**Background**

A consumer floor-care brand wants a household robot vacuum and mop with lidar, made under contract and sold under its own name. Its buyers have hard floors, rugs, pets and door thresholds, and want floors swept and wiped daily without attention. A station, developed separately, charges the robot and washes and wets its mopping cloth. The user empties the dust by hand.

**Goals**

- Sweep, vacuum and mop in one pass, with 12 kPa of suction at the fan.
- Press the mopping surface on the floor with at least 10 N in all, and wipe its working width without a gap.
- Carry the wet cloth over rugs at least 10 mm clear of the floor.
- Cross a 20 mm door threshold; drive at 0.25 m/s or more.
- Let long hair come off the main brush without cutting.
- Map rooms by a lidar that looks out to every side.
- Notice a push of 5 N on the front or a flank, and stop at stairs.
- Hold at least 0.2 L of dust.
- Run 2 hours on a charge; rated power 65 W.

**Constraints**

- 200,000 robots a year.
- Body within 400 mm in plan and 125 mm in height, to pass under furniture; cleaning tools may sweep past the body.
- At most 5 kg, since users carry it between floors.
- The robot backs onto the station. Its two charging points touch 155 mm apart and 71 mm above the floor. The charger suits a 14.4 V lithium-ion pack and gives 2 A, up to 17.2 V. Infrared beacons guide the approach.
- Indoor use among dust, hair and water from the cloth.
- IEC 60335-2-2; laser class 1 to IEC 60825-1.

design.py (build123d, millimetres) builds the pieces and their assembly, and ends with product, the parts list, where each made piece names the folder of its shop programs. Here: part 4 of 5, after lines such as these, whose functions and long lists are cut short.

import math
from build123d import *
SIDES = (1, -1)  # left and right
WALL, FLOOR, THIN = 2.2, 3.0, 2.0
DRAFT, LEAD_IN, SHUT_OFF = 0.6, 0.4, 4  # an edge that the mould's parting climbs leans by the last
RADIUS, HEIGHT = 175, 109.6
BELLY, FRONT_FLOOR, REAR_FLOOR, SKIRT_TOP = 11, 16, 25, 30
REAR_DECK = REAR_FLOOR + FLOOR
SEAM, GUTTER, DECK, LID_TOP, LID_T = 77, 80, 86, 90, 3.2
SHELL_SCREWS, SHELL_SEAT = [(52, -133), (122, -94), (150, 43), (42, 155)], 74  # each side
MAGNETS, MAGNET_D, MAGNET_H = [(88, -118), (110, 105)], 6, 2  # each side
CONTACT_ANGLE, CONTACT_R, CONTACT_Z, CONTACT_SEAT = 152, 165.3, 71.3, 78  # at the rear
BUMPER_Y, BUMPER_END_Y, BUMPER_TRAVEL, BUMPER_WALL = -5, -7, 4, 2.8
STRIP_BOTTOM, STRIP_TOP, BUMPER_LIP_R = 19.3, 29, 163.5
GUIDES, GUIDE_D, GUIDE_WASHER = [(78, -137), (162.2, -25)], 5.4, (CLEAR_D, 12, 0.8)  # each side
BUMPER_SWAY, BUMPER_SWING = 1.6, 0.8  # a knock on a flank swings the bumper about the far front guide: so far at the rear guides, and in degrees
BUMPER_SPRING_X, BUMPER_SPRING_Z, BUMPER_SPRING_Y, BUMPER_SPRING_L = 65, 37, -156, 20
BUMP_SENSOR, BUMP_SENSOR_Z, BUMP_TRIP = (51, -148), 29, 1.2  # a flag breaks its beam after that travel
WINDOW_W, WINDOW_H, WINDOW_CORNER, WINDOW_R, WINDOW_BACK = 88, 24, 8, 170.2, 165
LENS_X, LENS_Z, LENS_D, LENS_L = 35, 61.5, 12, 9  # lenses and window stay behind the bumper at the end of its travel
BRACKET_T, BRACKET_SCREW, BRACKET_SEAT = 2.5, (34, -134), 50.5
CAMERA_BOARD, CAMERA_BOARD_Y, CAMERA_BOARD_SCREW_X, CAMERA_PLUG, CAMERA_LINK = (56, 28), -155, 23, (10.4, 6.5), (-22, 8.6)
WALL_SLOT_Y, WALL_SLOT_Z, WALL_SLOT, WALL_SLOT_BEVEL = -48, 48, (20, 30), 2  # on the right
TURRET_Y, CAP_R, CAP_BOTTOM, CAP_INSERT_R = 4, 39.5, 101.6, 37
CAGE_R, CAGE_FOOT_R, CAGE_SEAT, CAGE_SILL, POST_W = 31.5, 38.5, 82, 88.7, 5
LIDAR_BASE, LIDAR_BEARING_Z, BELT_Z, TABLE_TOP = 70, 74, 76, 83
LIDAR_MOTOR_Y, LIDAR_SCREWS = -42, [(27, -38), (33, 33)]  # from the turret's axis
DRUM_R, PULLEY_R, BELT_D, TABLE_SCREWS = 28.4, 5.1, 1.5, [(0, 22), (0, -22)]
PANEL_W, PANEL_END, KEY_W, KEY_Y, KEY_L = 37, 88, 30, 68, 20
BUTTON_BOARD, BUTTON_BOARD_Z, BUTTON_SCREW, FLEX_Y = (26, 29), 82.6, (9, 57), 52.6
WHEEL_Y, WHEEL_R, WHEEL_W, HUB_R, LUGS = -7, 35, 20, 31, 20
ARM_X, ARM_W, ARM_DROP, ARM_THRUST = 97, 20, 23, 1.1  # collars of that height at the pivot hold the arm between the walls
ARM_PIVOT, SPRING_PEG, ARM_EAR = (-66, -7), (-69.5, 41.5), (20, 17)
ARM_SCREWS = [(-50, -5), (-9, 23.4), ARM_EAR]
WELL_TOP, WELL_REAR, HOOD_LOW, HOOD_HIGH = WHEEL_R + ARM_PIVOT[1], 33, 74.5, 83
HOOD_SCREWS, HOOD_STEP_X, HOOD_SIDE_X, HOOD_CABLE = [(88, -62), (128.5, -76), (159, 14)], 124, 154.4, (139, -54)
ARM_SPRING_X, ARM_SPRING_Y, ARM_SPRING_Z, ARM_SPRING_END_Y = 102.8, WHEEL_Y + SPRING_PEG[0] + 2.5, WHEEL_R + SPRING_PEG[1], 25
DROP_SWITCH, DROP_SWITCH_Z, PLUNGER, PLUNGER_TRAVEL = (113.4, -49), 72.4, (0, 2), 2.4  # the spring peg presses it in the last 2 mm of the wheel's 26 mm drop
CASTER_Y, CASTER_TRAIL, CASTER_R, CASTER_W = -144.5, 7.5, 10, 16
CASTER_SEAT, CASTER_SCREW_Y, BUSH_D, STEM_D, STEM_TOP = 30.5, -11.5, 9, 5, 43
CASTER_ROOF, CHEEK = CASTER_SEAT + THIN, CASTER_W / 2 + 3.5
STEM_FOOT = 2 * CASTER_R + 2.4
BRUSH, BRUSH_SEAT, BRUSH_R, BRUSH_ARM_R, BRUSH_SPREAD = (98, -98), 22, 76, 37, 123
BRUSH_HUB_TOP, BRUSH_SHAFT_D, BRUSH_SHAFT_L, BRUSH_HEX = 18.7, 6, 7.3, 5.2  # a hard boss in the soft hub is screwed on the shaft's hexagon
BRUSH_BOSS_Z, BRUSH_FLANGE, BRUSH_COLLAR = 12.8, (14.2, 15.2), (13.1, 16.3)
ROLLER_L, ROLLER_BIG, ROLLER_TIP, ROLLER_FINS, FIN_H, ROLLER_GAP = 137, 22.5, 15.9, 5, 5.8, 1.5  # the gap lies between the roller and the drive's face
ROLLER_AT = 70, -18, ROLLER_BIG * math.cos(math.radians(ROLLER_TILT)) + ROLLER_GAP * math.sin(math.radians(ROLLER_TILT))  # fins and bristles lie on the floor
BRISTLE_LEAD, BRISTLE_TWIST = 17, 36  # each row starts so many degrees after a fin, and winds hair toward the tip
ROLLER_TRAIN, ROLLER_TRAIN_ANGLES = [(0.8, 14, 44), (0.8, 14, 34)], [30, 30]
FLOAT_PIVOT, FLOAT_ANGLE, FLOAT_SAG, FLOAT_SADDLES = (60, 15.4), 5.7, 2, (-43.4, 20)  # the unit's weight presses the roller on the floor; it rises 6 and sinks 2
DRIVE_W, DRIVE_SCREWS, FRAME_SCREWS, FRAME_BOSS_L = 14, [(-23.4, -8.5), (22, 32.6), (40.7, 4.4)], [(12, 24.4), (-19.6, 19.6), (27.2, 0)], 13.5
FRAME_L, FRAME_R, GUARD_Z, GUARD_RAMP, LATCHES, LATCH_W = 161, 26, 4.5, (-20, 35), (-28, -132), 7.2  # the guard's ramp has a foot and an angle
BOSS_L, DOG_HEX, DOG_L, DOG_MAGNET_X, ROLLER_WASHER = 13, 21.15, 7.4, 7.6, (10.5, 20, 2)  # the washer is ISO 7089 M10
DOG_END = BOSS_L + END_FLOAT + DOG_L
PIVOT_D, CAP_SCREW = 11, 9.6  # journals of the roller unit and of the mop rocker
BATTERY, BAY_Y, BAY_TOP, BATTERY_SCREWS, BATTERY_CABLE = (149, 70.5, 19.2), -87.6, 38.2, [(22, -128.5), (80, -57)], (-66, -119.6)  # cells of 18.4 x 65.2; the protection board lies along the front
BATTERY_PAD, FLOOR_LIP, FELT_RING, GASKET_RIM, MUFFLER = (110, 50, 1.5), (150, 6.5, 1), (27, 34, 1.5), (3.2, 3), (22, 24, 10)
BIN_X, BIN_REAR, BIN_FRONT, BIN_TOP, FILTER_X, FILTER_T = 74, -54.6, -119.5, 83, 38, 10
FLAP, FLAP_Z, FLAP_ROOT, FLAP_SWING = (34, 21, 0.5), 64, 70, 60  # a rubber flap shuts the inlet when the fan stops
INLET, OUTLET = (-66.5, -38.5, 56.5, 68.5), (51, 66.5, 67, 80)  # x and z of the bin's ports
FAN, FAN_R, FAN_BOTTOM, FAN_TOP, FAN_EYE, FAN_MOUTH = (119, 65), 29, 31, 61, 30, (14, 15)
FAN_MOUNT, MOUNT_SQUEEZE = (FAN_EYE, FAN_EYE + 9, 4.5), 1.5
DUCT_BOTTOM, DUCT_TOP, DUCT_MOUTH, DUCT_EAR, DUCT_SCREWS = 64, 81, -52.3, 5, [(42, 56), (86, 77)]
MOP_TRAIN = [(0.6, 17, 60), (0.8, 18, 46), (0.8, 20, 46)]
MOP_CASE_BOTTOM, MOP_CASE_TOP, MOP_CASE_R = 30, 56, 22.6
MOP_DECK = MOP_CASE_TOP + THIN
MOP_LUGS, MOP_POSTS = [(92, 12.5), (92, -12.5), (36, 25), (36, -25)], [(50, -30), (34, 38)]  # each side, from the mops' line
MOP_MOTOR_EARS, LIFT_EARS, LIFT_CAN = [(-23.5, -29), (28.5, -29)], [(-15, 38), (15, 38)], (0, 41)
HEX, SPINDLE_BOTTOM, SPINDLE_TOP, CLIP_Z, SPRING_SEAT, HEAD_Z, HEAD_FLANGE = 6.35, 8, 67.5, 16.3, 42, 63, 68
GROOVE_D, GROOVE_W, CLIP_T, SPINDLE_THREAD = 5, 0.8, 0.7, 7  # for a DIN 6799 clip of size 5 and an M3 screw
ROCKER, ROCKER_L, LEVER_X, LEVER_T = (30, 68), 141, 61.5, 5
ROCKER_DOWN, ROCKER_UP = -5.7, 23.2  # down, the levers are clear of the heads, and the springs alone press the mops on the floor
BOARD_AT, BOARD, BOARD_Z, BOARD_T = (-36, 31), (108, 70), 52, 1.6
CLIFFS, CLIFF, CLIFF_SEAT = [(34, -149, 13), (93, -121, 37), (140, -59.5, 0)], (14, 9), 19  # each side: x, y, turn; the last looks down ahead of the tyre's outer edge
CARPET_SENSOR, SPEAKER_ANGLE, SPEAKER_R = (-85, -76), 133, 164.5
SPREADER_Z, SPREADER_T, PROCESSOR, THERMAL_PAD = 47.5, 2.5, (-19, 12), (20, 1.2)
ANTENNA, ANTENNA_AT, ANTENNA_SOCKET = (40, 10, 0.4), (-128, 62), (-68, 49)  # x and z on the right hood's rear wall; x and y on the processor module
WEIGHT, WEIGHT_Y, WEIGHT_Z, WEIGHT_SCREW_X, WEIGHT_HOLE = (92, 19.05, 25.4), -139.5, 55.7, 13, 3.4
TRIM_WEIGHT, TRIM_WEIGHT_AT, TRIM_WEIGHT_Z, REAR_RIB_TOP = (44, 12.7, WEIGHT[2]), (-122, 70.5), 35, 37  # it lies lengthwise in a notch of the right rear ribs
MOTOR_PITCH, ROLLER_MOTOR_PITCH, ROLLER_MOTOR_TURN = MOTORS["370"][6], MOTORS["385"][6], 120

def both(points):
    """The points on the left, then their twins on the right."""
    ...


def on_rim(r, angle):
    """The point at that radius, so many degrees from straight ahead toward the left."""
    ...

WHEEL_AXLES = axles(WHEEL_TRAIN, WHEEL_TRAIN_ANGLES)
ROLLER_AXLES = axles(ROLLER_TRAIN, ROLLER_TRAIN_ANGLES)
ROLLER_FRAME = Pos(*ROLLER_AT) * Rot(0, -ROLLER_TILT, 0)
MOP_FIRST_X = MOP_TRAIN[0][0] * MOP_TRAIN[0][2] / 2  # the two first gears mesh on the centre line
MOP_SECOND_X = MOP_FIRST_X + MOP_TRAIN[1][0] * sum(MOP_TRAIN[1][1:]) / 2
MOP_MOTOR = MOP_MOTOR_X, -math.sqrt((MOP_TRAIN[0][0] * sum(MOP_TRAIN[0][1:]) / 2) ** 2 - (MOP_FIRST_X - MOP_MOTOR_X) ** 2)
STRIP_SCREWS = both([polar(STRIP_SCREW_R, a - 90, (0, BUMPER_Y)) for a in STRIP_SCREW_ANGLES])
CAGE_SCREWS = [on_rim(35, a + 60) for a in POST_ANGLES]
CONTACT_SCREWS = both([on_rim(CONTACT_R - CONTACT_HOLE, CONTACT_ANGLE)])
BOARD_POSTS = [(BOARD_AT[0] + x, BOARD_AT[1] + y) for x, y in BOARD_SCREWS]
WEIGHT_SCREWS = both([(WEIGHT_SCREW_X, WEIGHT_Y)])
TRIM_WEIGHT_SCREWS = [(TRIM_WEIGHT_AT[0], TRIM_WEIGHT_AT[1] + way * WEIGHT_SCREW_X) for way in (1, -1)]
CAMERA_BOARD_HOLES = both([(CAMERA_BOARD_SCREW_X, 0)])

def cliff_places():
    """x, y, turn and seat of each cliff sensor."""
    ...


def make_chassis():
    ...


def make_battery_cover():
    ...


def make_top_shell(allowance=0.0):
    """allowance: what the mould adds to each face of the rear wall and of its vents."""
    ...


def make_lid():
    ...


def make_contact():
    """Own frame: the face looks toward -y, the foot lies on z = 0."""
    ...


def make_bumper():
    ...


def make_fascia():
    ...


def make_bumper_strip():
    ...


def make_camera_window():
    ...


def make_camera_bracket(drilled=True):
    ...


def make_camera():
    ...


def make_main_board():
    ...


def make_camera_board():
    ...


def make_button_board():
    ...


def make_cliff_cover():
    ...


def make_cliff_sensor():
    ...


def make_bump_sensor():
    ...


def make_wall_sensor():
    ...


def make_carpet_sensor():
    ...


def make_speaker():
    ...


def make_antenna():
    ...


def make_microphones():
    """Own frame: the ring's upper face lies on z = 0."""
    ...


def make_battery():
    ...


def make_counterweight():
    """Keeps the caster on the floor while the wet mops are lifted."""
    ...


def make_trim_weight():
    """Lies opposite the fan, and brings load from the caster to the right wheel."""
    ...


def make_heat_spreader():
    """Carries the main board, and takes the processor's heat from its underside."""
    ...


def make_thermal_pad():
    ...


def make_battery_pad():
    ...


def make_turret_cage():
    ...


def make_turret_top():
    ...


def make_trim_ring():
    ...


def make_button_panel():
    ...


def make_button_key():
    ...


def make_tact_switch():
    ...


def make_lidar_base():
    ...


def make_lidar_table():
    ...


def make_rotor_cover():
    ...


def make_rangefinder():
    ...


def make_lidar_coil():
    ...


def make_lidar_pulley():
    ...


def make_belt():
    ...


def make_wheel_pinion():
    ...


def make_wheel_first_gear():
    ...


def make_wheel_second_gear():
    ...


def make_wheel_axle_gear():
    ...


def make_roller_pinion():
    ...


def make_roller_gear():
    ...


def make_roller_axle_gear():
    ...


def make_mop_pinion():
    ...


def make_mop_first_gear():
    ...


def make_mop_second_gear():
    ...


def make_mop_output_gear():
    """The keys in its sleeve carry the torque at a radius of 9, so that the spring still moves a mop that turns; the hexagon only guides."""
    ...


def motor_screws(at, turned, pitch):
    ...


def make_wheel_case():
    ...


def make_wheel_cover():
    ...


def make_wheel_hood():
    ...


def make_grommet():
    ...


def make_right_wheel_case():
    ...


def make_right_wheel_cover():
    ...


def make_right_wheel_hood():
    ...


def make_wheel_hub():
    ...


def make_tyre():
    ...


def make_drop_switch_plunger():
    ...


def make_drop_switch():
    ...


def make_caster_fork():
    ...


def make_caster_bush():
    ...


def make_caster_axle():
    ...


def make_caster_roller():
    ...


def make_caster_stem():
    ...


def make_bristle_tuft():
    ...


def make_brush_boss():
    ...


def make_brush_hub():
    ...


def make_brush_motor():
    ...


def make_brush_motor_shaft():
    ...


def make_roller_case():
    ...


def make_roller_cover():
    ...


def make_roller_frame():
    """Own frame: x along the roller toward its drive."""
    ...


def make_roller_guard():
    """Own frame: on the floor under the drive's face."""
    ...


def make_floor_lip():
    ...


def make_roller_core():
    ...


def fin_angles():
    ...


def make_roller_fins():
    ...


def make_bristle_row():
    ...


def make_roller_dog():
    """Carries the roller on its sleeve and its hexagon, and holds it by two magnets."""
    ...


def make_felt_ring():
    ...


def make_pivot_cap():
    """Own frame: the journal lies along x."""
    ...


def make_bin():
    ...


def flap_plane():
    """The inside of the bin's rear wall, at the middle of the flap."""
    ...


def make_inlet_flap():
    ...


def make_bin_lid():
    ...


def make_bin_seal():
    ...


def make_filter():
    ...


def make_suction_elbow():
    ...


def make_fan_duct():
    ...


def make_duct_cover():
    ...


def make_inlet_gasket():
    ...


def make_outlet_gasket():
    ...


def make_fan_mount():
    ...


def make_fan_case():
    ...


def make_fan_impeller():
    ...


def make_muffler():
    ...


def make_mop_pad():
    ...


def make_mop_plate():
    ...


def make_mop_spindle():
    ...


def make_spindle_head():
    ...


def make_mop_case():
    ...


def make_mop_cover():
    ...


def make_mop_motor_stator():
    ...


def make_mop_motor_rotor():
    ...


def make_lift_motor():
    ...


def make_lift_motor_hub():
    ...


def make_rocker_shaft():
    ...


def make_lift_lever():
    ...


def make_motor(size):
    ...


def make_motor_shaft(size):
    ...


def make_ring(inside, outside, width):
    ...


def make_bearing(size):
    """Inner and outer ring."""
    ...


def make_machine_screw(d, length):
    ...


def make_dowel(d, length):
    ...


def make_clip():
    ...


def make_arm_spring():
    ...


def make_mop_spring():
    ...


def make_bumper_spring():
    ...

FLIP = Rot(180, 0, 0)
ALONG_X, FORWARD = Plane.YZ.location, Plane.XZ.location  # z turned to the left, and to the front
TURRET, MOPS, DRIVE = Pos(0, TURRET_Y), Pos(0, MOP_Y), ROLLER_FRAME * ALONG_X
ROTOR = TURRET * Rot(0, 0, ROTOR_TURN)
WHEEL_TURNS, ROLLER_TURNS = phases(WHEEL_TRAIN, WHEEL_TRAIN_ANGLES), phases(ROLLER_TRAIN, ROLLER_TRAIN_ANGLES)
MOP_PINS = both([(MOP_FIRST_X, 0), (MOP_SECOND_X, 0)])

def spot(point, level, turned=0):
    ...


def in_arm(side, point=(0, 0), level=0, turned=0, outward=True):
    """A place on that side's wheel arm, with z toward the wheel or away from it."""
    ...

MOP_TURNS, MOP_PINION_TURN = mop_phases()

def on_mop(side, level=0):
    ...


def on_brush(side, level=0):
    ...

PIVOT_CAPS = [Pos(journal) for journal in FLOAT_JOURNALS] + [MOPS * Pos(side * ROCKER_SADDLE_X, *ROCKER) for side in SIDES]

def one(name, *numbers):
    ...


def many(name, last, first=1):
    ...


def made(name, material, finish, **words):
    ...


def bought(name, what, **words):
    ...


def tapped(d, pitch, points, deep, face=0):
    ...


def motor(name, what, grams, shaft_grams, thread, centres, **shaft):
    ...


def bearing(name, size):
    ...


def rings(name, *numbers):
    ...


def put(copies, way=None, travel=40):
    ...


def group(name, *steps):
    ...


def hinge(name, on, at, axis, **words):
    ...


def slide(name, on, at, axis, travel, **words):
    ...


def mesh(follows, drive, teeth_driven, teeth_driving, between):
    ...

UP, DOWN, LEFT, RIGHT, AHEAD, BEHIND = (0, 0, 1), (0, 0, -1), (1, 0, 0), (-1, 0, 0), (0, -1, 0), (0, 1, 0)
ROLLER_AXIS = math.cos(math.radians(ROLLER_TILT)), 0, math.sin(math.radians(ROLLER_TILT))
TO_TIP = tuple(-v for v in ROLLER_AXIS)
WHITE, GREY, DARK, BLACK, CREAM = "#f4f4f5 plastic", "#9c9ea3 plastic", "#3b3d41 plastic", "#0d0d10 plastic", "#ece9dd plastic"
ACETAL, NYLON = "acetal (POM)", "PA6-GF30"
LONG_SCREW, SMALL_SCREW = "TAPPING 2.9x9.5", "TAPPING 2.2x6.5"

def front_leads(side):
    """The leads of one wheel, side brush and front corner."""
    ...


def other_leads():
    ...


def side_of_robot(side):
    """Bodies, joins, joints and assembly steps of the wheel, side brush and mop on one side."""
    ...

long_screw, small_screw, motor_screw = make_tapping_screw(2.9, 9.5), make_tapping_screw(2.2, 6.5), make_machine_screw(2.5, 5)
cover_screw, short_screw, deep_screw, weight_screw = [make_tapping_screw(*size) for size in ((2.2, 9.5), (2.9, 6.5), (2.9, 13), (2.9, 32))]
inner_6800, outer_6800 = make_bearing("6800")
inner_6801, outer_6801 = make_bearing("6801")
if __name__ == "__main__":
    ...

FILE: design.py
    inner_6705, outer_6705 = make_bearing("6705")
    inner_6804, outer_6804 = make_bearing("6804")
    magnet, thick_magnet, washer = make_dowel(MAGNET_D, MAGNET_H), make_dowel(MAGNET_D, 3), make_ring(*GUIDE_WASHER)
    contact, camera, cliff_cover, cliff_sensor, bump_sensor = make_contact(), make_camera(), make_cliff_cover(), make_cliff_sensor(), make_bump_sensor()
    wheel_motor, wheel_motor_shaft, wheel_pinion = make_motor("370"), make_motor_shaft("370"), make_wheel_pinion()
    wheel_first_gear, wheel_second_gear, wheel_axle_gear = make_wheel_first_gear(), make_wheel_second_gear(), make_wheel_axle_gear()
    wheel_hub, tyre, drop_switch, gear_pin, arm_pin = make_wheel_hub(), make_tyre(), make_drop_switch(), make_dowel(3, 18), make_dowel(4, 30)
    brush_motor, brush_motor_shaft, brush_hub, tuft = make_brush_motor(), make_brush_motor_shaft(), make_brush_hub(), make_bristle_tuft()
    mop_first_gear, mop_second_gear, mop_output_gear, mop_pin = make_mop_first_gear(), make_mop_second_gear(), make_mop_output_gear(), make_dowel(4, 26)
    mop_spindle, spindle_head, clip, mop_plate, mop_pad = make_mop_spindle(), make_spindle_head(), make_clip(), make_mop_plate(), make_mop_pad()
    lift_lever, pivot_cap, fan_mount, plunger, grommet = make_lift_lever(), make_pivot_cap(), make_fan_mount(), make_drop_switch_plunger(), make_grommet()
    brush_boss, bristle_row = make_brush_boss(), make_bristle_row()
    arm_spring, mop_spring, bumper_spring = make_arm_spring(), make_mop_spring(), make_bumper_spring()
    lidar_motor_screw, brush_motor_screw, camera_board_screw, spindle_screw = [make_machine_screw(*size) for size in ((2, 4), (2.5, 6), (2.5, 8), (3, 8))]
    contacts = [spot(on_rim(CONTACT_R, side * CONTACT_ANGLE), CONTACT_SEAT, side * CONTACT_ANGLE) for side in SIDES]
    camera_board = Pos(0, CAMERA_BOARD_Y + BOARD_T, LENS_Z + 2) * FORWARD
    lidar_motor = TURRET * spot((0, LIDAR_MOTOR_Y), LIDAR_BASE, 180)
    caster_axle = Pos(0, CASTER_Y + CASTER_TRAIL, CASTER_R) * ALONG_X
    rocker = MOPS * Pos(0, *ROCKER) * ALONG_X
    guard = Pos(ROLLER_AT[0], ROLLER_AT[1])
    dog, roller = DRIVE * FLIP * Pos(0, 0, DOG_END - DOG_L), DRIVE * FLIP * Pos(0, 0, ROLLER_GAP)
    inlet, outlet = [Pos((x0 + x1) / 2, DUCT_MOUTH, DUCT_BOTTOM) * Rot(-lean, 0, 0) * Pos(0, 0, (z0 + z1) / 2 - DUCT_BOTTOM) * FORWARD
                     for (x0, x1, z0, z1), lean in ((INLET, 0), (OUTLET, DRAFT))]

    assembly = Compound(children=[
        Pos() * make_chassis(),  # Chassis-1
        Pos() * make_battery_cover(),  # Battery cover-1
        *[spot(p, FRONT_FLOOR - THIN) * FLIP * long_screw for p in both(BATTERY_SCREWS)],  # Battery screw
        Pos(0, BAY_Y, FRONT_FLOOR) * make_battery(),  # Battery-1
        Pos(0, BAY_Y, BAY_TOP - THIN - BATTERY_PAD[2]) * make_battery_pad(),  # Battery pad-1
        spot(BOARD_AT, BOARD_Z) * make_main_board(),  # Main board-1
        *[spot(p, BOARD_Z + BOARD_T) * deep_screw for p in BOARD_POSTS],  # Board screw
        spot(BOARD_AT, 0) * make_heat_spreader(),  # Heat spreader-1
        spot(BOARD_AT, BOARD_Z - THERMAL_PAD[1] + 0.1) * Pos(*PROCESSOR) * make_thermal_pad(),  # Thermal pad-1
        Pos(0, WEIGHT_Y, WEIGHT_Z) * make_counterweight(),  # Counterweight-1
        *[spot(p, WEIGHT_Z + WEIGHT[2]) * weight_screw for p in WEIGHT_SCREWS],  # Weight screw
        spot(TRIM_WEIGHT_AT, TRIM_WEIGHT_Z, 90) * make_trim_weight(),  # Trim weight-1
        *[spot(p, TRIM_WEIGHT_Z + TRIM_WEIGHT[2]) * weight_screw for p in TRIM_WEIGHT_SCREWS],  # Weight screw
        *[spot(p, p[3], p[2]) * cliff_cover for p in cliff_places()],  # Cliff cover
        *[spot(p, p[3], p[2]) * cliff_sensor for p in cliff_places()],  # Cliff sensor
        spot(CARPET_SENSOR, CLIFF_SEAT - 1) * make_carpet_sensor(),  # Carpet sensor-1
        *[spot(p, BUMP_SENSOR_Z) * bump_sensor for p in both([BUMP_SENSOR])],  # Bump sensor
        Pos(-HOOD_SIDE_X, WALL_SLOT_Y, WELL_TOP) * Rot(0, DRAFT, 0) * Pos(0, 0, WALL_SLOT_Z - WELL_TOP) * ALONG_X * FLIP * make_wall_sensor(),  # Wall sensor-1
        spot(on_rim(SPEAKER_R, SPEAKER_ANGLE), REAR_DECK, SPEAKER_ANGLE) * make_speaker(),  # Speaker-1
        Pos(ANTENNA_AT[0], WELL_REAR, WELL_TOP) * Rot(DRAFT, 0, 0) * Pos(0, 0, ANTENNA_AT[1] - WELL_TOP) * FORWARD * FLIP * make_antenna(),  # Antenna-1

        Pos() * make_top_shell(),  # Top shell-1
        *[spot(p, SHELL_SEAT - FLOOR) * FLIP * long_screw for p in both(SHELL_SCREWS)],  # Shell screw
        Pos() * make_lid(),  # Lid-1
        *[spot(p, DECK - MAGNET_H - 0.1) * magnet for p in both(MAGNETS)],  # Deck magnet
        *[spot(p, DECK) * magnet for p in both(MAGNETS)],  # Lid magnet
        *[place * contact for place in contacts],  # Charging contact
        *[spot(p, CONTACT_SEAT) * FLIP * short_screw for p in CONTACT_SCREWS],  # Contact screw
        Pos() * make_button_panel(),  # Button panel-1
        Pos(0, KEY_Y) * make_button_key(),  # Button key-1
        Pos(0, KEY_Y, BUTTON_BOARD_Z) * make_button_board(),  # Button board-1
        Pos(0, KEY_Y, BUTTON_BOARD_Z + 1) * make_tact_switch(),  # Button switch-1
        *[spot(p, BUTTON_BOARD_Z + 1) * small_screw for p in both([BUTTON_SCREW])],  # Button board screw

        Pos() * make_bumper(),  # Bumper-1
        Pos() * make_fascia(),  # Fascia-1
        Pos() * make_bumper_strip(),  # Bumper strip-1
        *[spot(p, STRIP_TOP - WALL) * FLIP * small_screw for p in STRIP_SCREWS],  # Strip screw
        *[spot(p, STRIP_TOP + 0.3) * washer for p in both(GUIDES)],  # Guide washer
        *[spot(p, STRIP_TOP + 1.1) * long_screw for p in both(GUIDES)],  # Guide screw
        *[Pos(side * BUMPER_SPRING_X, BUMPER_SPRING_Y + BUMPER_SPRING_L, BUMPER_SPRING_Z) * FORWARD * bumper_spring for side in SIDES],  # Bumper spring
        Pos() * make_camera_bracket(),  # Camera bracket-1
        *[spot(p, BRACKET_SEAT + BRACKET_T) * long_screw for p in both([BRACKET_SCREW])],  # Bracket screw
        Pos() * make_camera_window(),  # Camera window-1
        *[Pos(side * LENS_X, BRACKET_T - WINDOW_BACK, LENS_Z) * FORWARD * camera for side in SIDES],  # Camera
        camera_board * make_camera_board(),  # Camera board-1
        *[camera_board * Pos(*p) * FLIP * camera_board_screw for p in CAMERA_BOARD_HOLES],  # Camera board screw

        TURRET * make_turret_cage(),  # Turret cage-1
        *[TURRET * spot(p, CAGE_SEAT - THIN) * FLIP * small_screw for p in CAGE_SCREWS],  # Cage screw
        TURRET * make_turret_top(),  # Turret top-1
        TURRET * Pos(0, 0, HEIGHT - 2) * make_microphones(),  # Microphones-1
        TURRET * make_trim_ring(),  # Trim ring-1
        TURRET * make_lidar_base(),  # Lidar base-1
        *[TURRET * spot(p, LIDAR_BASE) * FLIP * long_screw for p in both(LIDAR_SCREWS)],  # Lidar screw
        TURRET * Pos(0, 0, LIDAR_BEARING_Z) * inner_6804,  # Lidar bearing inner-1
        TURRET * Pos(0, 0, LIDAR_BEARING_Z) * outer_6804,  # Lidar bearing outer-1
        TURRET * Pos(0, 0, LIDAR_BEARING_Z + 6.5) * make_lidar_coil(),  # Lidar coil-1
        ROTOR * make_lidar_table(),  # Lidar table-1
        ROTOR * Pos(0, 0, TABLE_TOP) * make_rangefinder(),  # Rangefinder-1
        *[ROTOR * spot(p, TABLE_TOP + 1.6) * small_screw for p in TABLE_SCREWS],  # Rangefinder screw
        ROTOR * make_rotor_cover(),  # Rotor cover-1
        lidar_motor * make_motor("300"),  # Lidar motor-1
        lidar_motor * make_motor_shaft("300"),  # Lidar motor shaft-1
        *[lidar_motor * spot(p, THIN) * lidar_motor_screw for p in motor_screws((0, 0), 0, MOTOR_PITCH)],  # Lidar motor screw
        lidar_motor * Pos(0, 0, BELT_Z - LIDAR_BASE) * make_lidar_pulley(),  # Lidar pulley-1
        TURRET * Pos(0, 0, BELT_Z) * make_belt(),  # Lidar belt-1

        in_arm(1) * make_wheel_case(),  # Left wheel case-1
        in_arm(1) * make_wheel_cover(),  # Left wheel cover-1
        Pos() * make_wheel_hood(),  # Left wheel hood-1
        in_arm(-1, outward=False) * make_right_wheel_case(),  # Right wheel case-1
        in_arm(-1, outward=False) * make_right_wheel_cover(),  # Right wheel cover-1
        Pos() * make_right_wheel_hood(),  # Right wheel hood-1
        *[spot(p, WELL_TOP + FLOOR) * long_screw for p in both(HOOD_SCREWS)],  # Hood screw
        *[spot(p, HOOD_LOW) * grommet for p in both([HOOD_CABLE])],  # Grommet
        *[in_arm(side, p, 1, outward=False) * cover_screw for side in SIDES for p in ARM_SCREWS],  # Wheel cover screw
        *[in_arm(side, ARM_PIVOT, -5) * arm_pin for side in SIDES],  # Arm pin
        *[Pos(side * ARM_SPRING_X, ARM_SPRING_END_Y, ARM_SPRING_Z) * FORWARD * arm_spring for side in SIDES],  # Arm spring
        *[spot(p, DROP_SWITCH_Z, 180) * drop_switch for p in both([DROP_SWITCH])],  # Drop switch
        *[spot(p, DROP_SWITCH_Z, 180) * plunger for p in both([DROP_SWITCH])],  # Drop switch plunger
        *[in_arm(side, WHEEL_AXLES[3], ARM_W, 90, False) * wheel_motor for side in SIDES],  # Wheel motor
        *[in_arm(side, WHEEL_AXLES[3], ARM_W, WHEEL_TURNS[3], False) * wheel_motor_shaft for side in SIDES],  # Wheel motor shaft
        *[in_arm(side, p, ARM_W - THIN, outward=False) * motor_screw for side in SIDES for p in motor_screws(WHEEL_AXLES[3], 90, MOTOR_PITCH)],  # Wheel motor screw
        *[in_arm(side, WHEEL_AXLES[3], 17.6, WHEEL_TURNS[3], False) * wheel_pinion for side in SIDES],  # Wheel pinion
        *[in_arm(side, WHEEL_AXLES[2], 17.1, WHEEL_TURNS[2], False) * wheel_first_gear for side in SIDES],  # Wheel first gear
        *[in_arm(side, WHEEL_AXLES[1], 13.2, WHEEL_TURNS[1], False) * wheel_second_gear for side in SIDES],  # Wheel second gear
        *[in_arm(side, level=3) * wheel_axle_gear for side in SIDES],  # Wheel axle gear
        *[in_arm(side, p, 1) * gear_pin for side in SIDES for p in WHEEL_AXLES[1:3]],  # Wheel gear pin
        *[in_arm(side, level=14) * inner_6801 for side in SIDES],  # Wheel gear bearing inner
        *[in_arm(side, level=14) * outer_6801 for side in SIDES],  # Wheel gear bearing outer
        *[in_arm(side, level=25) * inner_6800 for side in SIDES],  # Wheel bearing inner

        *[in_arm(side, level=25) * outer_6800 for side in SIDES],  # Wheel bearing outer
        *[in_arm(side, level=ARM_W + 1) * wheel_hub for side in SIDES],  # Wheel hub
        *[in_arm(side, level=ARM_W + 1) * tyre for side in SIDES],  # Tyre
        *[in_arm(side, level=ARM_W + WHEEL_W - 1.6) * long_screw for side in SIDES],  # Hub screw

        Pos(0, CASTER_Y) * make_caster_fork(),  # Caster fork-1
        Pos(0, CASTER_Y, STEM_FOOT) * make_caster_stem(),  # Caster stem-1
        caster_axle * make_caster_roller(),  # Caster roller-1
        caster_axle * Pos(0, 0, -CHEEK) * make_caster_axle(),  # Caster axle-1
        Pos(0, CASTER_Y) * make_caster_bush(),  # Caster bush-1
        Pos(0, CASTER_Y + CASTER_SCREW_Y, CASTER_SEAT) * FLIP * long_screw,  # Caster screw-1
        *[spot(p, BRUSH_SEAT, 90) * FLIP * brush_motor for p in both([BRUSH])],  # Brush motor
        *[on_brush(side, BRUSH_SEAT) * Rot(0, 180, 0) * brush_motor_shaft for side in SIDES],  # Brush motor shaft
        *[spot(p, BRUSH_SEAT - FLOOR) * FLIP * brush_motor_screw for at in both([BRUSH]) for p in motor_screws(at, 90, MOTOR_PITCH)],  # Brush motor screw
        *[on_brush(side) * brush_boss for side in SIDES],  # Brush boss
        *[on_brush(side, BRUSH_BOSS_Z) * FLIP * brush_motor_screw for side in SIDES],  # Brush screw
        *[on_brush(side) * brush_hub for side in SIDES],  # Brush hub
        *[on_brush(side) * Rot(0, 0, a) * tuft for side in SIDES for a in (0, BRUSH_SPREAD)],  # Bristle tuft

        DRIVE * make_roller_case(),  # Roller case-1
        DRIVE * make_roller_cover(),  # Roller cover-1
        *[DRIVE * spot(p, DRIVE_W + THIN) * cover_screw for p in DRIVE_SCREWS],  # Roller cover screw
        ROLLER_FRAME * make_roller_frame(),  # Roller frame-1
        *[DRIVE * spot(p, THIN) * deep_screw for p in FRAME_SCREWS],  # Roller frame screw
        guard * make_roller_guard(),  # Roller guard-1
        guard * Pos(-FRAME_L / 2, 29, GUARD_Z + THIN) * Rot(-100, 0, 0) * Pos(0, FLOOR_LIP[1] / 2 - 0.1) * make_floor_lip(),  # Floor lip-1
        DRIVE * spot(ROLLER_AXLES[2], 0, ROLLER_MOTOR_TURN) * make_motor("385"),  # Roller motor-1
        DRIVE * spot(ROLLER_AXLES[2], 0, ROLLER_TURNS[2]) * make_motor_shaft("385"),  # Roller motor shaft-1
        *[DRIVE * spot(p, THIN) * motor_screw for p in motor_screws(ROLLER_AXLES[2], ROLLER_MOTOR_TURN, ROLLER_MOTOR_PITCH)],  # Roller motor screw
        DRIVE * spot(ROLLER_AXLES[2], 7.5, ROLLER_TURNS[2]) * make_roller_pinion(),  # Roller pinion-1
        DRIVE * spot(ROLLER_AXLES[1], 12.6, ROLLER_TURNS[1]) * FLIP * make_roller_gear(),  # Roller gear-1
        DRIVE * spot(ROLLER_AXLES[1], 1) * make_dowel(3, 16),  # Roller gear pin-1
        DRIVE * Pos(0, 0, 8) * FLIP * make_roller_axle_gear(),  # Roller axle gear-1
        DRIVE * Pos(0, 0, -3) * inner_6801,  # Roller gear bearing inner-1
        DRIVE * Pos(0, 0, -3) * outer_6801,  # Roller gear bearing outer-1
        DRIVE * Pos(0, 0, -BOSS_L) * inner_6800,  # Roller bearing inner-1
        DRIVE * Pos(0, 0, -BOSS_L) * outer_6800,  # Roller bearing outer-1
        DRIVE * FLIP * make_felt_ring(),  # Felt ring-1
        dog * make_roller_dog(),  # Roller dog-1
        dog * Pos(0, 0, DOG_L - 2.4) * long_screw,  # Dog screw-1
        *[dog * spot(p, DOG_L - 3) * thick_magnet for p in both([(DOG_MAGNET_X, 0)])],  # Dog magnet
        dog * Pos(0, 0, DOG_L) * make_ring(*ROLLER_WASHER),  # Roller washer-1
        roller * make_roller_core(),  # Roller core-1
        roller * make_roller_fins(),  # Roller fins-1
        *[roller * Rot(0, 0, a + BRISTLE_LEAD) * bristle_row for a in fin_angles()],  # Bristle row
        *[place * pivot_cap for place in PIVOT_CAPS],  # Pivot cap
        *[place * Pos(0, y, FLOOR) * long_screw for place in PIVOT_CAPS for y in (-CAP_SCREW, CAP_SCREW)],  # Cap screw

        Pos() * make_suction_elbow(),  # Suction elbow-1
        Pos() * make_bin(),  # Bin-1
        Pos() * make_bin_lid(),  # Bin lid-1
        Pos() * make_bin_seal(),  # Bin seal-1
        Pos() * make_inlet_flap(),  # Inlet flap-1
        Pos() * make_filter(),  # Filter-1
        inlet * make_inlet_gasket(),  # Inlet gasket-1
        outlet * make_outlet_gasket(),  # Outlet gasket-1
        Pos() * make_fan_duct(),  # Fan duct-1
        Pos() * make_duct_cover(),  # Duct cover-1
        *[spot(p, DUCT_BOTTOM + DUCT_EAR) * deep_screw for p in DUCT_SCREWS],  # Duct screw
        spot(FAN, FAN_BOTTOM) * make_fan_case(),  # Fan-1
        spot(FAN, FAN_BOTTOM) * make_fan_impeller(),  # Fan impeller-1
        *[spot(FAN, z - MOUNT_SQUEEZE / 2) * fan_mount for z in (REAR_DECK, FAN_TOP)],  # Fan mount
        Pos(FAN[0] - 12.5, FAN[1] + 46, FAN_BOTTOM + 18.7) * FORWARD * make_muffler(),  # Muffler-1

        MOPS * make_mop_case(),  # Mop case-1
        MOPS * make_mop_cover(),  # Mop cover-1
        *[MOPS * spot(p, MOP_DECK) * long_screw for p in both(MOP_LUGS)],  # Mop cover screw
        *[MOPS * spot(p, MOP_DECK) * long_screw for p in both(MOP_POSTS)],  # Mop drive screw
        MOPS * spot(MOP_MOTOR, MOP_DECK) * make_mop_motor_stator(),  # Mop motor stator-1
        MOPS * spot(MOP_MOTOR, MOP_DECK, MOP_PINION_TURN) * make_mop_motor_rotor(),  # Mop motor rotor-1
        *[MOPS * spot(p, MOP_DECK + THIN) * long_screw for p in MOP_MOTOR_EARS + LIFT_EARS],  # Mop motor screw
        MOPS * spot(MOP_MOTOR, 50, MOP_PINION_TURN) * make_mop_pinion(),  # Mop pinion-1
        *[MOPS * spot(p, 55, turned) * FLIP * mop_first_gear for p, turned in zip(both([(MOP_FIRST_X, 0)]), MOP_TURNS[2:4])],  # Mop first gear
        *[MOPS * spot(p, 49.5, turned) * FLIP * mop_second_gear for p, turned in zip(both([(MOP_SECOND_X, 0)]), MOP_TURNS[1::3])],  # Mop second gear
        *[on_mop(side) * mop_output_gear for side in SIDES],  # Mop output gear
        *[MOPS * spot(p, MOP_CASE_BOTTOM + 1) * mop_pin for p in MOP_PINS],  # Mop gear pin
        *[on_mop(side, MOP_CASE_BOTTOM + THIN) * inner_6705 for side in SIDES],  # Lower mop bearing inner
        *[on_mop(side, MOP_CASE_BOTTOM + THIN) * outer_6705 for side in SIDES],  # Lower mop bearing outer
        *[on_mop(side, MOP_CASE_TOP - 5) * inner_6801 for side in SIDES],  # Upper mop bearing inner
        *[on_mop(side, MOP_CASE_TOP - 5) * outer_6801 for side in SIDES],  # Upper mop bearing outer
        *[on_mop(side, SPINDLE_BOTTOM) * mop_spindle for side in SIDES],  # Mop spindle
        *[on_mop(side, CLIP_Z) * clip for side in SIDES],  # Spindle clip
        *[on_mop(side, CLIP_Z + CLIP_T) * mop_spring for side in SIDES],  # Mop spring
        *[on_mop(side, HEAD_Z) * spindle_head for side in SIDES],  # Spindle head
        *[on_mop(side, SPINDLE_TOP + 1.8) * spindle_screw for side in SIDES],  # Spindle screw
        *[on_mop(side) * mop_plate for side in SIDES],  # Mop plate
        *[on_mop(side, SPINDLE_BOTTOM - 3) * thick_magnet for side in SIDES],  # Mop magnet
        *[on_mop(side) * mop_pad for side in SIDES],  # Mop pad
        MOPS * Pos(0, 0, MOP_DECK) * make_lift_motor(),  # Lift motor-1
        rocker * make_lift_motor_hub(),  # Lift motor hub-1
        rocker * make_rocker_shaft(),  # Rocker shaft-1
        *[rocker * Pos(0, 0, side * LEVER_X) * lift_lever for side in SIDES],  # Lift lever
    ])

    left, right = side_of_robot(1), side_of_robot(-1)
    (_, mop_pinion, mop_first), (_, mop_first_out, mop_second), (_, mop_second_out, mop_output) = MOP_TRAIN
    fan = "brushless fan motor with centrifugal blower, 14.4 V 45 W, 55000 rpm, 12 kPa, with its driver"
    mop_motor = "brushless outrunner motor 45 x 21, 14.4 V 15 W, 4300 rpm, with Hall sensors and driver"
    microswitch = "detector switch with a 2.5 mm stroke and solder tags, 30 V 0.1 A"
    thin_bearing = "sealed thin-section ball bearing 6705-2RS, 25 x 32 x 4"
    lift_motor = "self-locking worm gear motor 12 V 2 W, 6 rpm, hollow hexagon output, with position sensor"

    product = {
        "name": "Robot vacuum and mop with lidar",
        "yearly": 200000,
        "pieces": {
            **made("Chassis", "PC-ABS V0", GREY), **made("Battery cover", "PC-ABS V0", GREY),
            **made("Counterweight", "mild steel S235", "zinc steel"), **made("Trim weight", "mild steel S235", "zinc steel"), **made("Heat spreader", "aluminium A380", "aluminium"),
            **made("Top shell", "PC-ABS", WHITE), **made("Lid", "ABS", WHITE),
            **made("Charging contact", "phosphor bronze", "nickel"),
            **made("Button panel", "PC", "#e4e5e8 plastic"), **made("Button key", "silicone", WHITE),
            **made("Main board", "FR4", "green"), **made("Camera board", "FR4", "green"), **made("Button board", "FR4", "green"),
            **made("Battery pad", "foam", BLACK), **made("Cliff cover", "PC", "clear"),
            **made("Bumper", "ABS", WHITE), **made("Fascia", "PC", WHITE), **made("Bumper strip", "ABS", GREY), **made("Bumper spring", "spring steel", "steel"),
            **made("Camera bracket", "aluminium A380", "aluminium"), **made("Camera window", "PC", BLACK),
            **made("Turret cage", "PC-ABS", WHITE), **made("Turret top", "PC-ABS", WHITE), **made("Trim ring", "ABS", "chrome"),
            **made("Lidar base", "PC-ABS", BLACK), **made("Lidar table", "PC-ABS", BLACK), **made("Rotor cover", "PC", "#2c1a86 plastic"), **made("Lidar pulley", "PC-ABS", BLACK),
            **made("Left wheel case", NYLON, DARK), **made("Left wheel cover", NYLON, DARK), **made("Left wheel hood", "PC-ABS", DARK),
            **made("Right wheel case", NYLON, DARK), **made("Right wheel cover", NYLON, DARK), **made("Right wheel hood", "PC-ABS", DARK),
            **made("Wheel pinion", "sintered steel", "steel"), **made("Wheel first gear", ACETAL, CREAM), **made("Wheel second gear", ACETAL, CREAM),
            **made("Wheel axle gear", ACETAL, CREAM), **made("Wheel hub", "ABS", DARK), **made("Tyre", "TPU", "black rubber"), **made("Arm spring", "stainless steel 304", "steel"),
            **made("Caster fork", "PA6", WHITE), **made("Caster roller", ACETAL, WHITE), **made("Caster bush", ACETAL, CREAM),
            **made("Caster stem", "cold-heading steel C10C", "zinc steel"), **made("Caster axle", "cold-heading steel C10C", "zinc steel"),
            **made("Brush hub", "TPU", "#c9cacc plastic"), **made("Brush boss", NYLON, GREY),
            **made("Roller case", NYLON, DARK), **made("Roller cover", NYLON, DARK), **made("Roller frame", "PC-ABS", DARK), **made("Roller guard", "ABS", GREY),
            **made("Floor lip", "rubber", "grey rubber"), **made("Felt ring", "felt", "grey felt"),
            **made("Roller pinion", "sintered steel", "steel"), **made("Roller gear", ACETAL, CREAM), **made("Roller axle gear", ACETAL, CREAM),
            **made("Roller dog", NYLON, DARK), **made("Roller core", "ABS", DARK), **made("Roller fins", "TPE", "#4a3fa8 plastic"), **made("Pivot cap", ACETAL, CREAM),
            **made("Suction elbow", "TPE", "grey rubber"), **made("Bin", "PC", "clear"), **made("Bin lid", "PC", "clear"), **made("Bin seal", "rubber", "grey rubber"),
            **made("Inlet flap", "rubber", "grey rubber", flexible=True), **made("Inlet gasket", "foam", BLACK), **made("Outlet gasket", "foam", BLACK),
            **made("Fan duct", "ABS", DARK), **made("Duct cover", "ABS", DARK), **made("Fan mount", "foam", BLACK), **made("Muffler", "foam", DARK),
            **made("Mop case", NYLON, DARK), **made("Mop cover", NYLON, DARK), **made("Mop pinion", "sintered steel", "steel"),
            **made("Mop first gear", ACETAL, CREAM), **made("Mop second gear", ACETAL, CREAM), **made("Mop output gear", ACETAL, CREAM),
            **made("Mop spindle", "stainless steel 430", "steel"), **made("Mop spring", "stainless steel 304", "steel"), **made("Spindle head", ACETAL, CREAM),
            **made("Mop plate", "PC-ABS", GREY), **made("Rocker shaft", "free-cutting steel 11SMnPb30", "zinc steel"), **made("Lift lever", NYLON, DARK),

            **bought("Battery", "lithium-ion pack 14.4 V 5200 mAh, eight 18650 cells, with 15 A protection board, thermistor and socket", finish="#2f5fa8 plastic", material="plastic", grams=420),
            **bought("Thermal pad", "thermal gap pad 20 x 20 x 1.2, 3 W/mK", finish="#8fb4d6 rubber", material="silicone", grams=0.9),
            **bought("Cliff sensor", "infrared cliff sensor 3.3 V", finish=BLACK, material="plastic", grams=2),
            **bought("Carpet sensor", "ultrasonic carpet sensor 300 kHz 3.3 V", finish="aluminium", material="aluminium", grams=3),
            **bought("Bump sensor", "slotted optical switch 3.3 V", finish=BLACK, material="plastic", grams=1),
            **bought("Wall sensor", "line laser wall sensor, class 1, 3.3 V", finish=BLACK, material="plastic", grams=6),
            **bought("Speaker", "box speaker 8 ohm 2 W", finish=BLACK, material="plastic", grams=14),
            **bought("Microphones", "flex ring with three MEMS microphones and their codec, I2S, 3.3 V", finish="#b9772a plastic", material="plastic", grams=1),
            **bought("Antenna", "self-adhesive flex antenna 2.4 GHz, with U.FL lead", finish=BLACK, material="plastic", grams=1),
            **bought("Button switch", "tact switch 5.2 x 5.2 x 2.5, 24 V 50 mA", finish="steel", material="plastic", grams=0.2),
            **bought("Drop switch", microswitch, finish=BLACK, material="plastic", grams=0.7), **bought("Drop switch plunger", microswitch, finish=WHITE, material="plastic", grams=0.02),
            **bought("Camera", "camera module OV2640, 1600 x 1200, 136 degree lens, 2.8 V, with 24-way flex", finish="#1b1b24 plastic", material="glass", grams=6),
            **bought("Rangefinder", "laser triangulation module 8 m, class 1, 5 V, with receiving coil and optical link", finish="#15131c plastic", material="plastic", grams=30),
            **bought("Lidar coil", "inductive power coil 5 V with optical link and index sensor", finish="copper", material="copper", grams=1.2),
            **bought("Lidar belt", "round belt 1.5", finish="black rubber", material="rubber", grams=0.4),
            **bought("Grommet", "rubber grommet for a 16 mm hole, 16 x 12, 2 mm panel", finish="black rubber", material="rubber", grams=1.44, flexible=True),
            **bought("Bristle tuft", "tuft of nylon bristles 0.15", finish="#d6d6d6 plastic", material="PA6", grams=0.3, flexible=True),
            **bought("Bristle row", "strip of nylon bristles 0.15 on a nylon back", finish="#d6d6d6 plastic", material="PA6", grams=0.7, flexible=True),
            **bought("Mop pad", "tufted microfibre mop pad", finish="#d9d9dc fabric", material="fabric", grams=28),
            **bought("Filter", "pleated filter E11", finish="white fabric", material="fabric", grams=10),
            **motor("Lidar", "flat brushed DC motor RF-300, 5 V 0.3 W, 4200 rpm", 21.6, 0.24, 2, MOTOR_PITCH),
            **motor("Wheel", "brushed DC motor 370, 12 V 4 W, 6000 rpm, with magnetic encoder", 57, 0.27, 2.5, MOTOR_PITCH),
            **motor("Roller", "brushed DC motor RS-385, 12 V 7 W, 9500 rpm", 75.2, 0.48, 2.5, ROLLER_MOTOR_PITCH),
            **motor("Brush", "spur gear motor 25 mm, 12 V 2 W, 200 rpm, tapped hexagon output", 80, 1.8, 2.5, MOTOR_PITCH, threads=tapped(2.5, 0.45, [(0, 0)], 6, BRUSH_SHAFT_L)),
            **bought("Fan", fan, finish=BLACK, material="plastic", grams=120), **bought("Fan impeller", fan, finish=GREY, material="plastic", grams=25),
            **bought("Mop motor stator", mop_motor, finish="copper", material="steel", grams=75), **bought("Mop motor rotor", mop_motor, finish="zinc steel", material="steel", grams=55),
            **bought("Lift motor", lift_motor, finish="zinc steel", material="steel", grams=58), **bought("Lift motor hub", lift_motor, finish="brass", material="brass", grams=8),
            **bearing("Lidar bearing", 6804), **bearing("Wheel bearing", 6800), **bearing("Roller bearing", 6800),
            **bearing("Wheel gear bearing", 6801), **bearing("Roller gear bearing", 6801),
            **bought("Lower mop bearing inner", thin_bearing, finish="steel", material="steel", grams=2.8), **bought("Lower mop bearing outer", thin_bearing, finish="steel", material="steel", grams=4.2),
            **bearing("Upper mop bearing", 6801),
            **{f"{name} screw": {"bought": LONG_SCREW} for name in ("Battery", "Shell", "Guide", "Bracket", "Lidar", "Hood", "Hub", "Dog", "Cap", "Caster",
                                                                    "Mop cover", "Mop drive", "Mop motor")},
            **{f"{name} screw": {"bought": SMALL_SCREW} for name in ("Strip", "Cage", "Rangefinder", "Button board")},
            **{f"{name} cover screw": {"bought": "TAPPING 2.2x9.5"} for name in ("Wheel", "Roller")},
            **{f"{name} motor screw": {"bought": "ISO7045 M2.5x5"} for name in ("Wheel", "Roller")},
            **{f"{name} screw": {"bought": "TAPPING 2.9x13"} for name in ("Board", "Duct", "Roller frame")}, **bought("Weight screw", "TAPPING 2.9x32"), **bought("Contact screw", "TAPPING 2.9x6.5"),
            **bought("Lidar motor screw", "ISO7045 M2x4"), **bought("Brush motor screw", "ISO7045 M2.5x6"), **bought("Brush screw", "ISO7045 M2.5x6"), **bought("Camera board screw", "ISO7045 M2.5x8"),
            **bought("Spindle screw", "ISO7045 M3x8"),  # it and the screws of motors and side brushes have a locking patch
            **bought("Guide washer", "penny washer M3, 12 x 0.8, zinc steel", finish="zinc steel", material="steel", grams=0.66),
            **bought("Wheel gear pin", "ISO2338 3x18"), **bought("Roller gear pin", "ISO2338 3x16"), **bought("Mop gear pin", "ISO2338 4x26"),
            **bought("Arm pin", "ISO2338 4x30"), **bought("Roller washer", "ISO7089 M10"), **bought("Spindle clip", "DIN6799 5"),
            **bought("Deck magnet", "MAGNET 6x2"), **bought("Lid magnet", "MAGNET 6x2"), **bought("Mop magnet", "MAGNET 6x3"), **bought("Dog magnet", "MAGNET 6x3")},
        "bodies": {
            "frame": ["Chassis-1"],
            "lid": ["Lid-1", *many("Lid magnet", 4)],
            "bin": ["Bin-1", "Bin lid-1", "Bin seal-1", "Inlet flap-1", "Filter-1"],
            "bumper": ["Bumper-1", "Fascia-1", "Bumper strip-1", *many("Strip screw", 6)],
            "lidar": ["Lidar table-1", "Lidar bearing outer-1", "Rangefinder-1", "Rotor cover-1", *many("Rangefinder screw", 2)],
            "lidar rotor": ["Lidar motor shaft-1", "Lidar pulley-1"],
            "caster": ["Caster fork-1", "Caster stem-1", "Caster axle-1"],
            "caster roller": ["Caster roller-1"],
            "roller float": ["Roller case-1", "Roller cover-1", "Roller frame-1", "Roller guard-1", "Floor lip-1", "Roller motor-1", "Roller gear pin-1", "Felt ring-1",
                             *many("Roller cover screw", 3), *many("Roller frame screw", 3), *many("Roller motor screw", 2), "Roller gear bearing outer-1", "Roller bearing outer-1"],
            "roller": ["Roller axle gear-1", "Roller dog-1", "Dog screw-1", *many("Dog magnet", 2), "Roller washer-1", "Roller core-1", "Roller fins-1", *many("Bristle row", ROLLER_FINS),
                       "Roller gear bearing inner-1", "Roller bearing inner-1"],
            "roller gear": ["Roller gear-1"],
            "roller rotor": ["Roller motor shaft-1", "Roller pinion-1"],
            "fan": ["Fan impeller-1"],
            "mop rotor": ["Mop motor rotor-1", "Mop pinion-1"],
            "mop rocker": ["Rocker shaft-1", "Lift motor hub-1", *many("Lift lever", 2)],
            **left["bodies"], **right["bodies"]},
        "joins": [
            *[[copy, "Chassis-1", "glue"] for copy in ("Battery pad-1", "Speaker-1", "Carpet sensor-1", *many("Bump sensor", 2), *many("Cliff cover", 7))],
            *[[*pair, "glue"] for pair in zip(many("Cliff sensor", 7), many("Cliff cover", 7))],
            *[[copy, "Top shell-1", "glue"] for copy in ("Trim ring-1", "Button panel-1", *many("Deck magnet", 4))],
            *[[copy, "Lid-1", "glue"] for copy in many("Lid magnet", 4)],
            *[[copy, "Camera bracket-1", "glue"] for copy in ("Camera window-1", *many("Camera", 2))],
            *[[copy, "Right wheel hood-1", "glue"] for copy in ("Wall sensor-1", "Antenna-1")], ["Microphones-1", "Turret top-1", "glue"],
            ["Button switch-1", "Button board-1", "solder"], ["Fascia-1", "Bumper-1", "glue"],
            ["Turret top-1", "Turret cage-1", "glue"], ["Lidar coil-1", "Lidar base-1", "glue"], ["Rotor cover-1", "Lidar table-1", "glue"],
            ["Lidar bearing inner-1", "Lidar base-1", "glue"], ["Lidar bearing outer-1", "Lidar table-1", "glue"], ["Lidar pulley-1", "Lidar motor shaft-1", "glue"],
            ["Caster stem-1", "Caster fork-1", "press"], ["Caster axle-1", "Caster fork-1", "press"], ["Roller gear pin-1", "Roller cover-1", "press"],
            *[[copy, "Roller case-1", "glue"] for copy in ("Roller gear bearing outer-1", "Roller bearing outer-1")],
            *[[copy, "Roller axle gear-1", "press"] for copy in ("Roller gear bearing inner-1", "Roller bearing inner-1")],
            ["Roller pinion-1", "Roller motor shaft-1", "glue"], ["Roller washer-1", "Roller core-1", "glue"], ["Roller fins-1", "Roller core-1", "overmould"],
            *[join for copy in many("Dog magnet", 2) for join in ([copy, "Roller dog-1", "glue"], [copy, "Roller washer-1", "magnet"])],
            *[[copy, "Roller core-1", "glue"] for copy in many("Bristle row", ROLLER_FINS)], ["Bin lid-1", "Bin-1", "snap"], ["Inlet flap-1", "Bin-1", "glue"],  # the flap by its upper edge
            ["Felt ring-1", "Roller case-1", "glue"], ["Roller guard-1", "Roller frame-1", "snap"], ["Floor lip-1", "Roller guard-1", "glue"],
            ["Bin seal-1", "Bin lid-1", "glue"], ["Bin seal-1", "Bin-1", "press"], ["Suction elbow-1", "Chassis-1", "glue"], ["Inlet gasket-1", "Suction elbow-1", "glue"],
            ["Outlet gasket-1", "Fan duct-1", "glue"], ["Duct cover-1", "Fan duct-1", "weld"],
            ["Muffler-1", "Fan-1", "glue"], ["Fan mount-2", "Fan-1", "glue"], ["Thermal pad-1", "Heat spreader-1", "glue"],
            ["Mop pinion-1", "Mop motor rotor-1", "glue"], *[[copy, "Mop case-1", "press"] for copy in many("Mop gear pin", 4)],
            *left["joins"], *right["joins"]],
        "joints": [
            *left["joints"], *right["joints"],
            hinge("lidar", "frame", (0, TURRET_Y, BELT_Z), UP), hinge("lidar rotor", "frame", lidar_motor.position, UP),
            hinge("caster", "frame", (0, CASTER_Y, CASTER_SEAT + 6), UP), hinge("caster roller", "caster", caster_axle.position, LEFT),
            hinge("roller float", "frame", (DRIVE * Pos(*FLOAT_PIVOT)).position, TO_TIP, range=[-FLOAT_SAG, FLOAT_ANGLE], lifted=True),
            *[hinge(name, "roller float", (DRIVE * spot(p, w)).position, ROLLER_AXIS) for name, p, w in zip(("roller", "roller gear", "roller rotor"), ROLLER_AXLES, (-5, 8, 0))],
            hinge("fan", "frame", (*FAN, FAN_BOTTOM + 7), UP),
            hinge("mop rotor", "frame", (MOPS * spot(MOP_MOTOR, MOP_DECK)).position, UP),
            hinge("mop rocker", "frame", rocker.position, RIGHT, range=[ROCKER_DOWN, ROCKER_UP]),
            slide("bumper", "frame", (0, GUIDES[0][1], STRIP_TOP), BEHIND, BUMPER_TRAVEL, type="turn-slide", about=list(UP),
                  range={"slide": [0, BUMPER_TRAVEL], "turn": [-BUMPER_SWING, BUMPER_SWING]}, after={"bumper.slide": 1.2}),
            slide("lid", "frame", (0, 0, DECK), UP, 80, loose=True),  # four pairs of magnets hold it
            slide("bin", "frame", (0, BAY_Y, BAY_TOP), UP, 50, loose=True, after={"lid": 80})],
        "stops": [*left["stops"], *right["stops"],
                  *[{"joint": "bumper.slide", "at": at, "between": ["Bumper strip-1", "Chassis-1"]} for at in (0, BUMPER_TRAVEL)],
                  *[{"joint": "roller float", "at": at, "between": ["Roller cover-1", "Chassis-1"]} for at in (-FLOAT_SAG, FLOAT_ANGLE)]],
        "couples": [
            *left["couples"], *right["couples"],
            {"follows": "lidar rotor", "drive": "lidar", "between": ["Lidar pulley-1", "Lidar table-1"], "belt": "Lidar belt-1"},
            mesh("roller gear", "roller", *ROLLER_TRAIN[1][1:], ["Roller gear-1", "Roller axle gear-1"]),
            mesh("roller rotor", "roller gear", *ROLLER_TRAIN[0][1:], ["Roller pinion-1", "Roller gear-1"]),
            mesh("left mop second gear", "left mop", mop_second_out, mop_output, ["Mop second gear-1", "Mop output gear-1"]),
            mesh("left mop first gear", "left mop second gear", mop_first_out, mop_second, ["Mop first gear-1", "Mop second gear-1"]),
            mesh("mop rotor", "left mop first gear", mop_pinion, mop_first, ["Mop pinion-1", "Mop first gear-1"]),
            mesh("right mop first gear", "left mop first gear", mop_first, mop_first, ["Mop first gear-2", "Mop first gear-1"]),
            mesh("right mop second gear", "right mop first gear", mop_second, mop_first_out, ["Mop second gear-2", "Mop first gear-2"]),
            mesh("right mop", "right mop second gear", mop_output, mop_second_out, ["Mop output gear-2", "Mop second gear-2"])],
        "followers": left["followers"] + right["followers"],
        "springs": left["springs"] + right["springs"],
        "limbs": [{"name": "inlet flap", "of": "Inlet flap-1", "box": [[INLET[0] - 4, BIN_REAR - 4, INLET[2] - 4], [INLET[1] + 4, BIN_REAR, FLAP_ROOT]],
                   "at": [round(v, 2) for v in flap_plane().from_local_coords((0, FLAP_ROOT - FLAP_Z, FLAP[2]))], "axis": list(RIGHT), "range": [0, FLAP_SWING]}],
        "bends": [["Suction elbow-1", "Roller frame-1"]],
        "rolls": {"along": list(AHEAD), "wheels": [["left wheel", "Tyre-1"], ["right wheel", "Tyre-2"], ["caster roller", "Caster roller-1"]]},

        "drives": [
            *left["drives"], *right["drives"],
            {"joint": "left mop", "by": ["Mop motor stator-1", "Mop motor rotor-1"], "rated": 0.55, "peak": 1.0, "speed": 1080, "brake": False},  # for both mops together
            {"joint": "mop rocker", "by": ["Lift motor-1", "Lift motor hub-1"], "rated": 0.8, "peak": 1.5, "speed": 25, "brake": True},  # its worm locks itself
            {"joint": "roller", "by": ["Roller motor-1", "Roller motor shaft-1"], "rated": 0.055, "peak": 0.14, "speed": 6300, "brake": False},
            {"joint": "lidar", "by": ["Lidar motor-1", "Lidar motor shaft-1"], "rated": 0.002, "peak": 0.01, "speed": 2160, "brake": False},
            {"joint": "fan", "by": ["Fan-1", "Fan impeller-1"], "rated": 0.006, "peak": 0.0096, "speed": 330000, "brake": False}],
        # Rails: battery 14.4 V through a slow 12 A fuse and the main switch; the drives run on 6.7 A, and the controller cuts a jam within half a second.
        # The key shuts the main switch, and the motion controller holds it; it lets go on a long press, a low pack or a watchdog reset, and then nothing draws current.
        # Battery or dock feed, through a diode each, 3.3 V 2 A (processors, sensors, encoders) and a switched 5 V 2 A (cameras, lidar, speaker), so the dock wakes a flat robot.
        # The key and the drop switches (a pair and a plug each) are inputs of the motion controller, which stops all drives.
        # The controller lifts the mops while the robot crosses a threshold, which it finds by the cameras or by the wheels' current.
        # Brushed motors: a DRV8870 each, with a shunt that sets its limit and that the controller reads. Wheels: 2 A, five cores with the encoder.
        # Roller: 2 A; side brushes: 1 A; a pair each. Lift: 1 A, five cores with its sensor.
        # Fan (3.2 A, six cores with the supply doubled) and mop motor (2 A, four cores) have their own drivers on the battery rail, with speed and tacho lines.
        # Lidar motor: low-side switch on 5 V, a pair. Lidar coil: 5 V, data and index in four cores; it feeds the rangefinder by induction, with no lead.
        # Cliff, bumper, carpet and wall sensors: inputs of the motion controller, three cores each, and every core on a contact of its own.
        # The navigation processor, a Linux module with memory and Wi-Fi, has a serial line each to lidar, camera board and motion controller, and a lead to the antenna.
        # Microphones (flat cable) and speaker (MAX98357A, a pair) hang on its I2S port. Key: flat cable.
        # Cameras: a 24-way flex each to the camera board, which has 5 V and its serial line in four cores, and carries the fill light and the dock's infrared receivers.
        # The leads to the battery and the top shell are 80 longer than drawn, so that these can be drawn out and unplugged
        "cables": [*front_leads(1), *front_leads(-1), *other_leads()],
        "order": [
            put("Chassis-1"),
            put(["Carpet sensor-1", "Speaker-1", *many("Cliff cover", 7), *many("Bump sensor", 2)], UP, 80), put(many("Cliff sensor", 7), UP, 80),
            group("caster", put("Caster fork-1"), put("Caster roller-1", DOWN), put("Caster axle-1", LEFT), put("Caster bush-1", UP), put("Caster stem-1", UP)),
            put("@caster", DOWN, 50), put("Caster screw-1", DOWN, 50),
            *left["order"], *right["order"],
            group("roller unit", put("Roller case-1"), put(rings("Roller gear bearing"), ROLLER_AXIS), put(rings("Roller bearing"), TO_TIP), put("Felt ring-1", TO_TIP),
                  put(["Roller motor-1", "Roller motor shaft-1"], TO_TIP, 60), put(many("Roller motor screw", 2), ROLLER_AXIS), put("Roller pinion-1", ROLLER_AXIS),
                  put("Roller gear pin-1", ROLLER_AXIS), put("Roller axle gear-1", ROLLER_AXIS), put("Roller dog-1", TO_TIP), put(["Dog screw-1", *many("Dog magnet", 2)], TO_TIP),
                  put("Roller frame-1", TO_TIP, 60), put(many("Roller frame screw", 3), ROLLER_AXIS),
                  put("Roller gear-1", ROLLER_AXIS), put("Roller cover-1", ROLLER_AXIS), put(many("Roller cover screw", 3), ROLLER_AXIS)),
            put("@roller unit", UP, 100), put(many("Pivot cap", 2), UP, 60), put(many("Cap screw", 4), UP, 60), put("Suction elbow-1", UP, 60), put("Inlet gasket-1", AHEAD),
            put("Heat spreader-1", UP), put("Thermal pad-1", UP), put("Main board-1", UP), put(many("Board screw", 4), UP),
            group("mop cover", put("Mop cover-1"), put(rings("Upper mop bearing", 1, 2), DOWN)),
            group("mop motor", put(["Mop motor stator-1", "Mop motor rotor-1"]), put("Mop pinion-1", DOWN)),
            group("rocker", put(["Lift motor-1", "Lift motor hub-1"]), put("Rocker shaft-1", LEFT, 160), put("Lift lever-1", LEFT), put("Lift lever-2", RIGHT)),
            group("spindles", put(many("Mop spindle", 2)), put("Spindle clip-1", (on_mop(1) * Pos(0, -1)).position - on_mop(1).position),
                  put("Spindle clip-2", (on_mop(-1) * Pos(0, -1)).position - on_mop(-1).position), put(many("Mop spring", 2), UP, 60)),
            group("mop drive", put("Mop case-1"), put([*rings("Lower mop bearing", 1, 2), *many("Mop gear pin", 4)], UP),
                  put(many("Mop output gear", 2), UP),  # a jig holds both by their keys, 60 degrees apart, until the train is in mesh
                  put(many("Mop second gear", 2), UP), put("Mop first gear-1", UP), put("Mop first gear-2", UP), put("@mop cover", UP), put(many("Mop cover screw", 8), UP),
                  put("@mop motor", UP), put("@rocker", UP, 50), put(one("Pivot cap", 3, 4), UP), put([*many("Cap screw", 8, 5), *many("Mop motor screw", 4)], UP),
                  put("@spindles", DOWN, 70), put(many("Spindle head", 2), UP), put(many("Spindle screw", 2), UP)),
            put("@mop drive", UP, 100), put(many("Mop drive screw", 4), UP),
            put("Fan mount-1", UP, 80), put(["Fan-1", "Fan impeller-1"], UP, 80), put(["Fan mount-2", "Muffler-1"], UP, 60),
            group("duct", put("Fan duct-1"), put("Duct cover-1", UP), put("Outlet gasket-1", AHEAD)), put("@duct", UP), put(many("Duct screw", 2), UP),
            put("Bumper strip-1", UP, 100), put("Wall sensor-1", RIGHT), put("Antenna-1", UP), put(many("Guide washer", 4), UP, 70), put(many("Guide screw", 4), UP, 70),
            group("cameras", put("Camera bracket-1"), put(["Camera board-1", *many("Camera", 2)], BEHIND), put(many("Camera board screw", 2), BEHIND), put("Camera window-1", AHEAD)),
            put("@cameras", UP), put(many("Bracket screw", 2), UP), put(["Counterweight-1", "Trim weight-1"], UP, 60), put(many("Weight screw", 4), UP, 60),
            group("lidar head", put("Lidar table-1"), put(rings("Lidar bearing"), DOWN), put("Rangefinder-1", UP), put(many("Rangefinder screw", 2), UP), put("Rotor cover-1", UP)),
            group("lidar", put("Lidar base-1"), put("Lidar coil-1", UP), put(["Lidar motor-1", "Lidar motor shaft-1"], DOWN), put(many("Lidar motor screw", 2), UP),
                  put("Lidar pulley-1", UP), put("@lidar head", UP), {"put": ["Lidar belt-1"], "in_place": "wound"}),  # an endless ring, stretched over both wheels
            group("turret top", put("Turret top-1"), put("Microphones-1", DOWN)),
            group("top", put("Top shell-1"), put(["Turret cage-1", "Button board-1", *many("Deck magnet", 4)], UP), put(many("Cage screw", 3), DOWN, 70),
                  put("@turret top", UP), put(["Trim ring-1", "Button switch-1", *many("Button board screw", 2)], UP), put("Button key-1", UP), put("Button panel-1", UP),
                  put(["@lidar"], DOWN, 80), put(many("Charging contact", 2), DOWN, 60), put([*many("Lidar screw", 4), *many("Contact screw", 2)], DOWN, 60)),
            put("@top", UP, 80), put(many("Shell screw", 8), DOWN, 80),
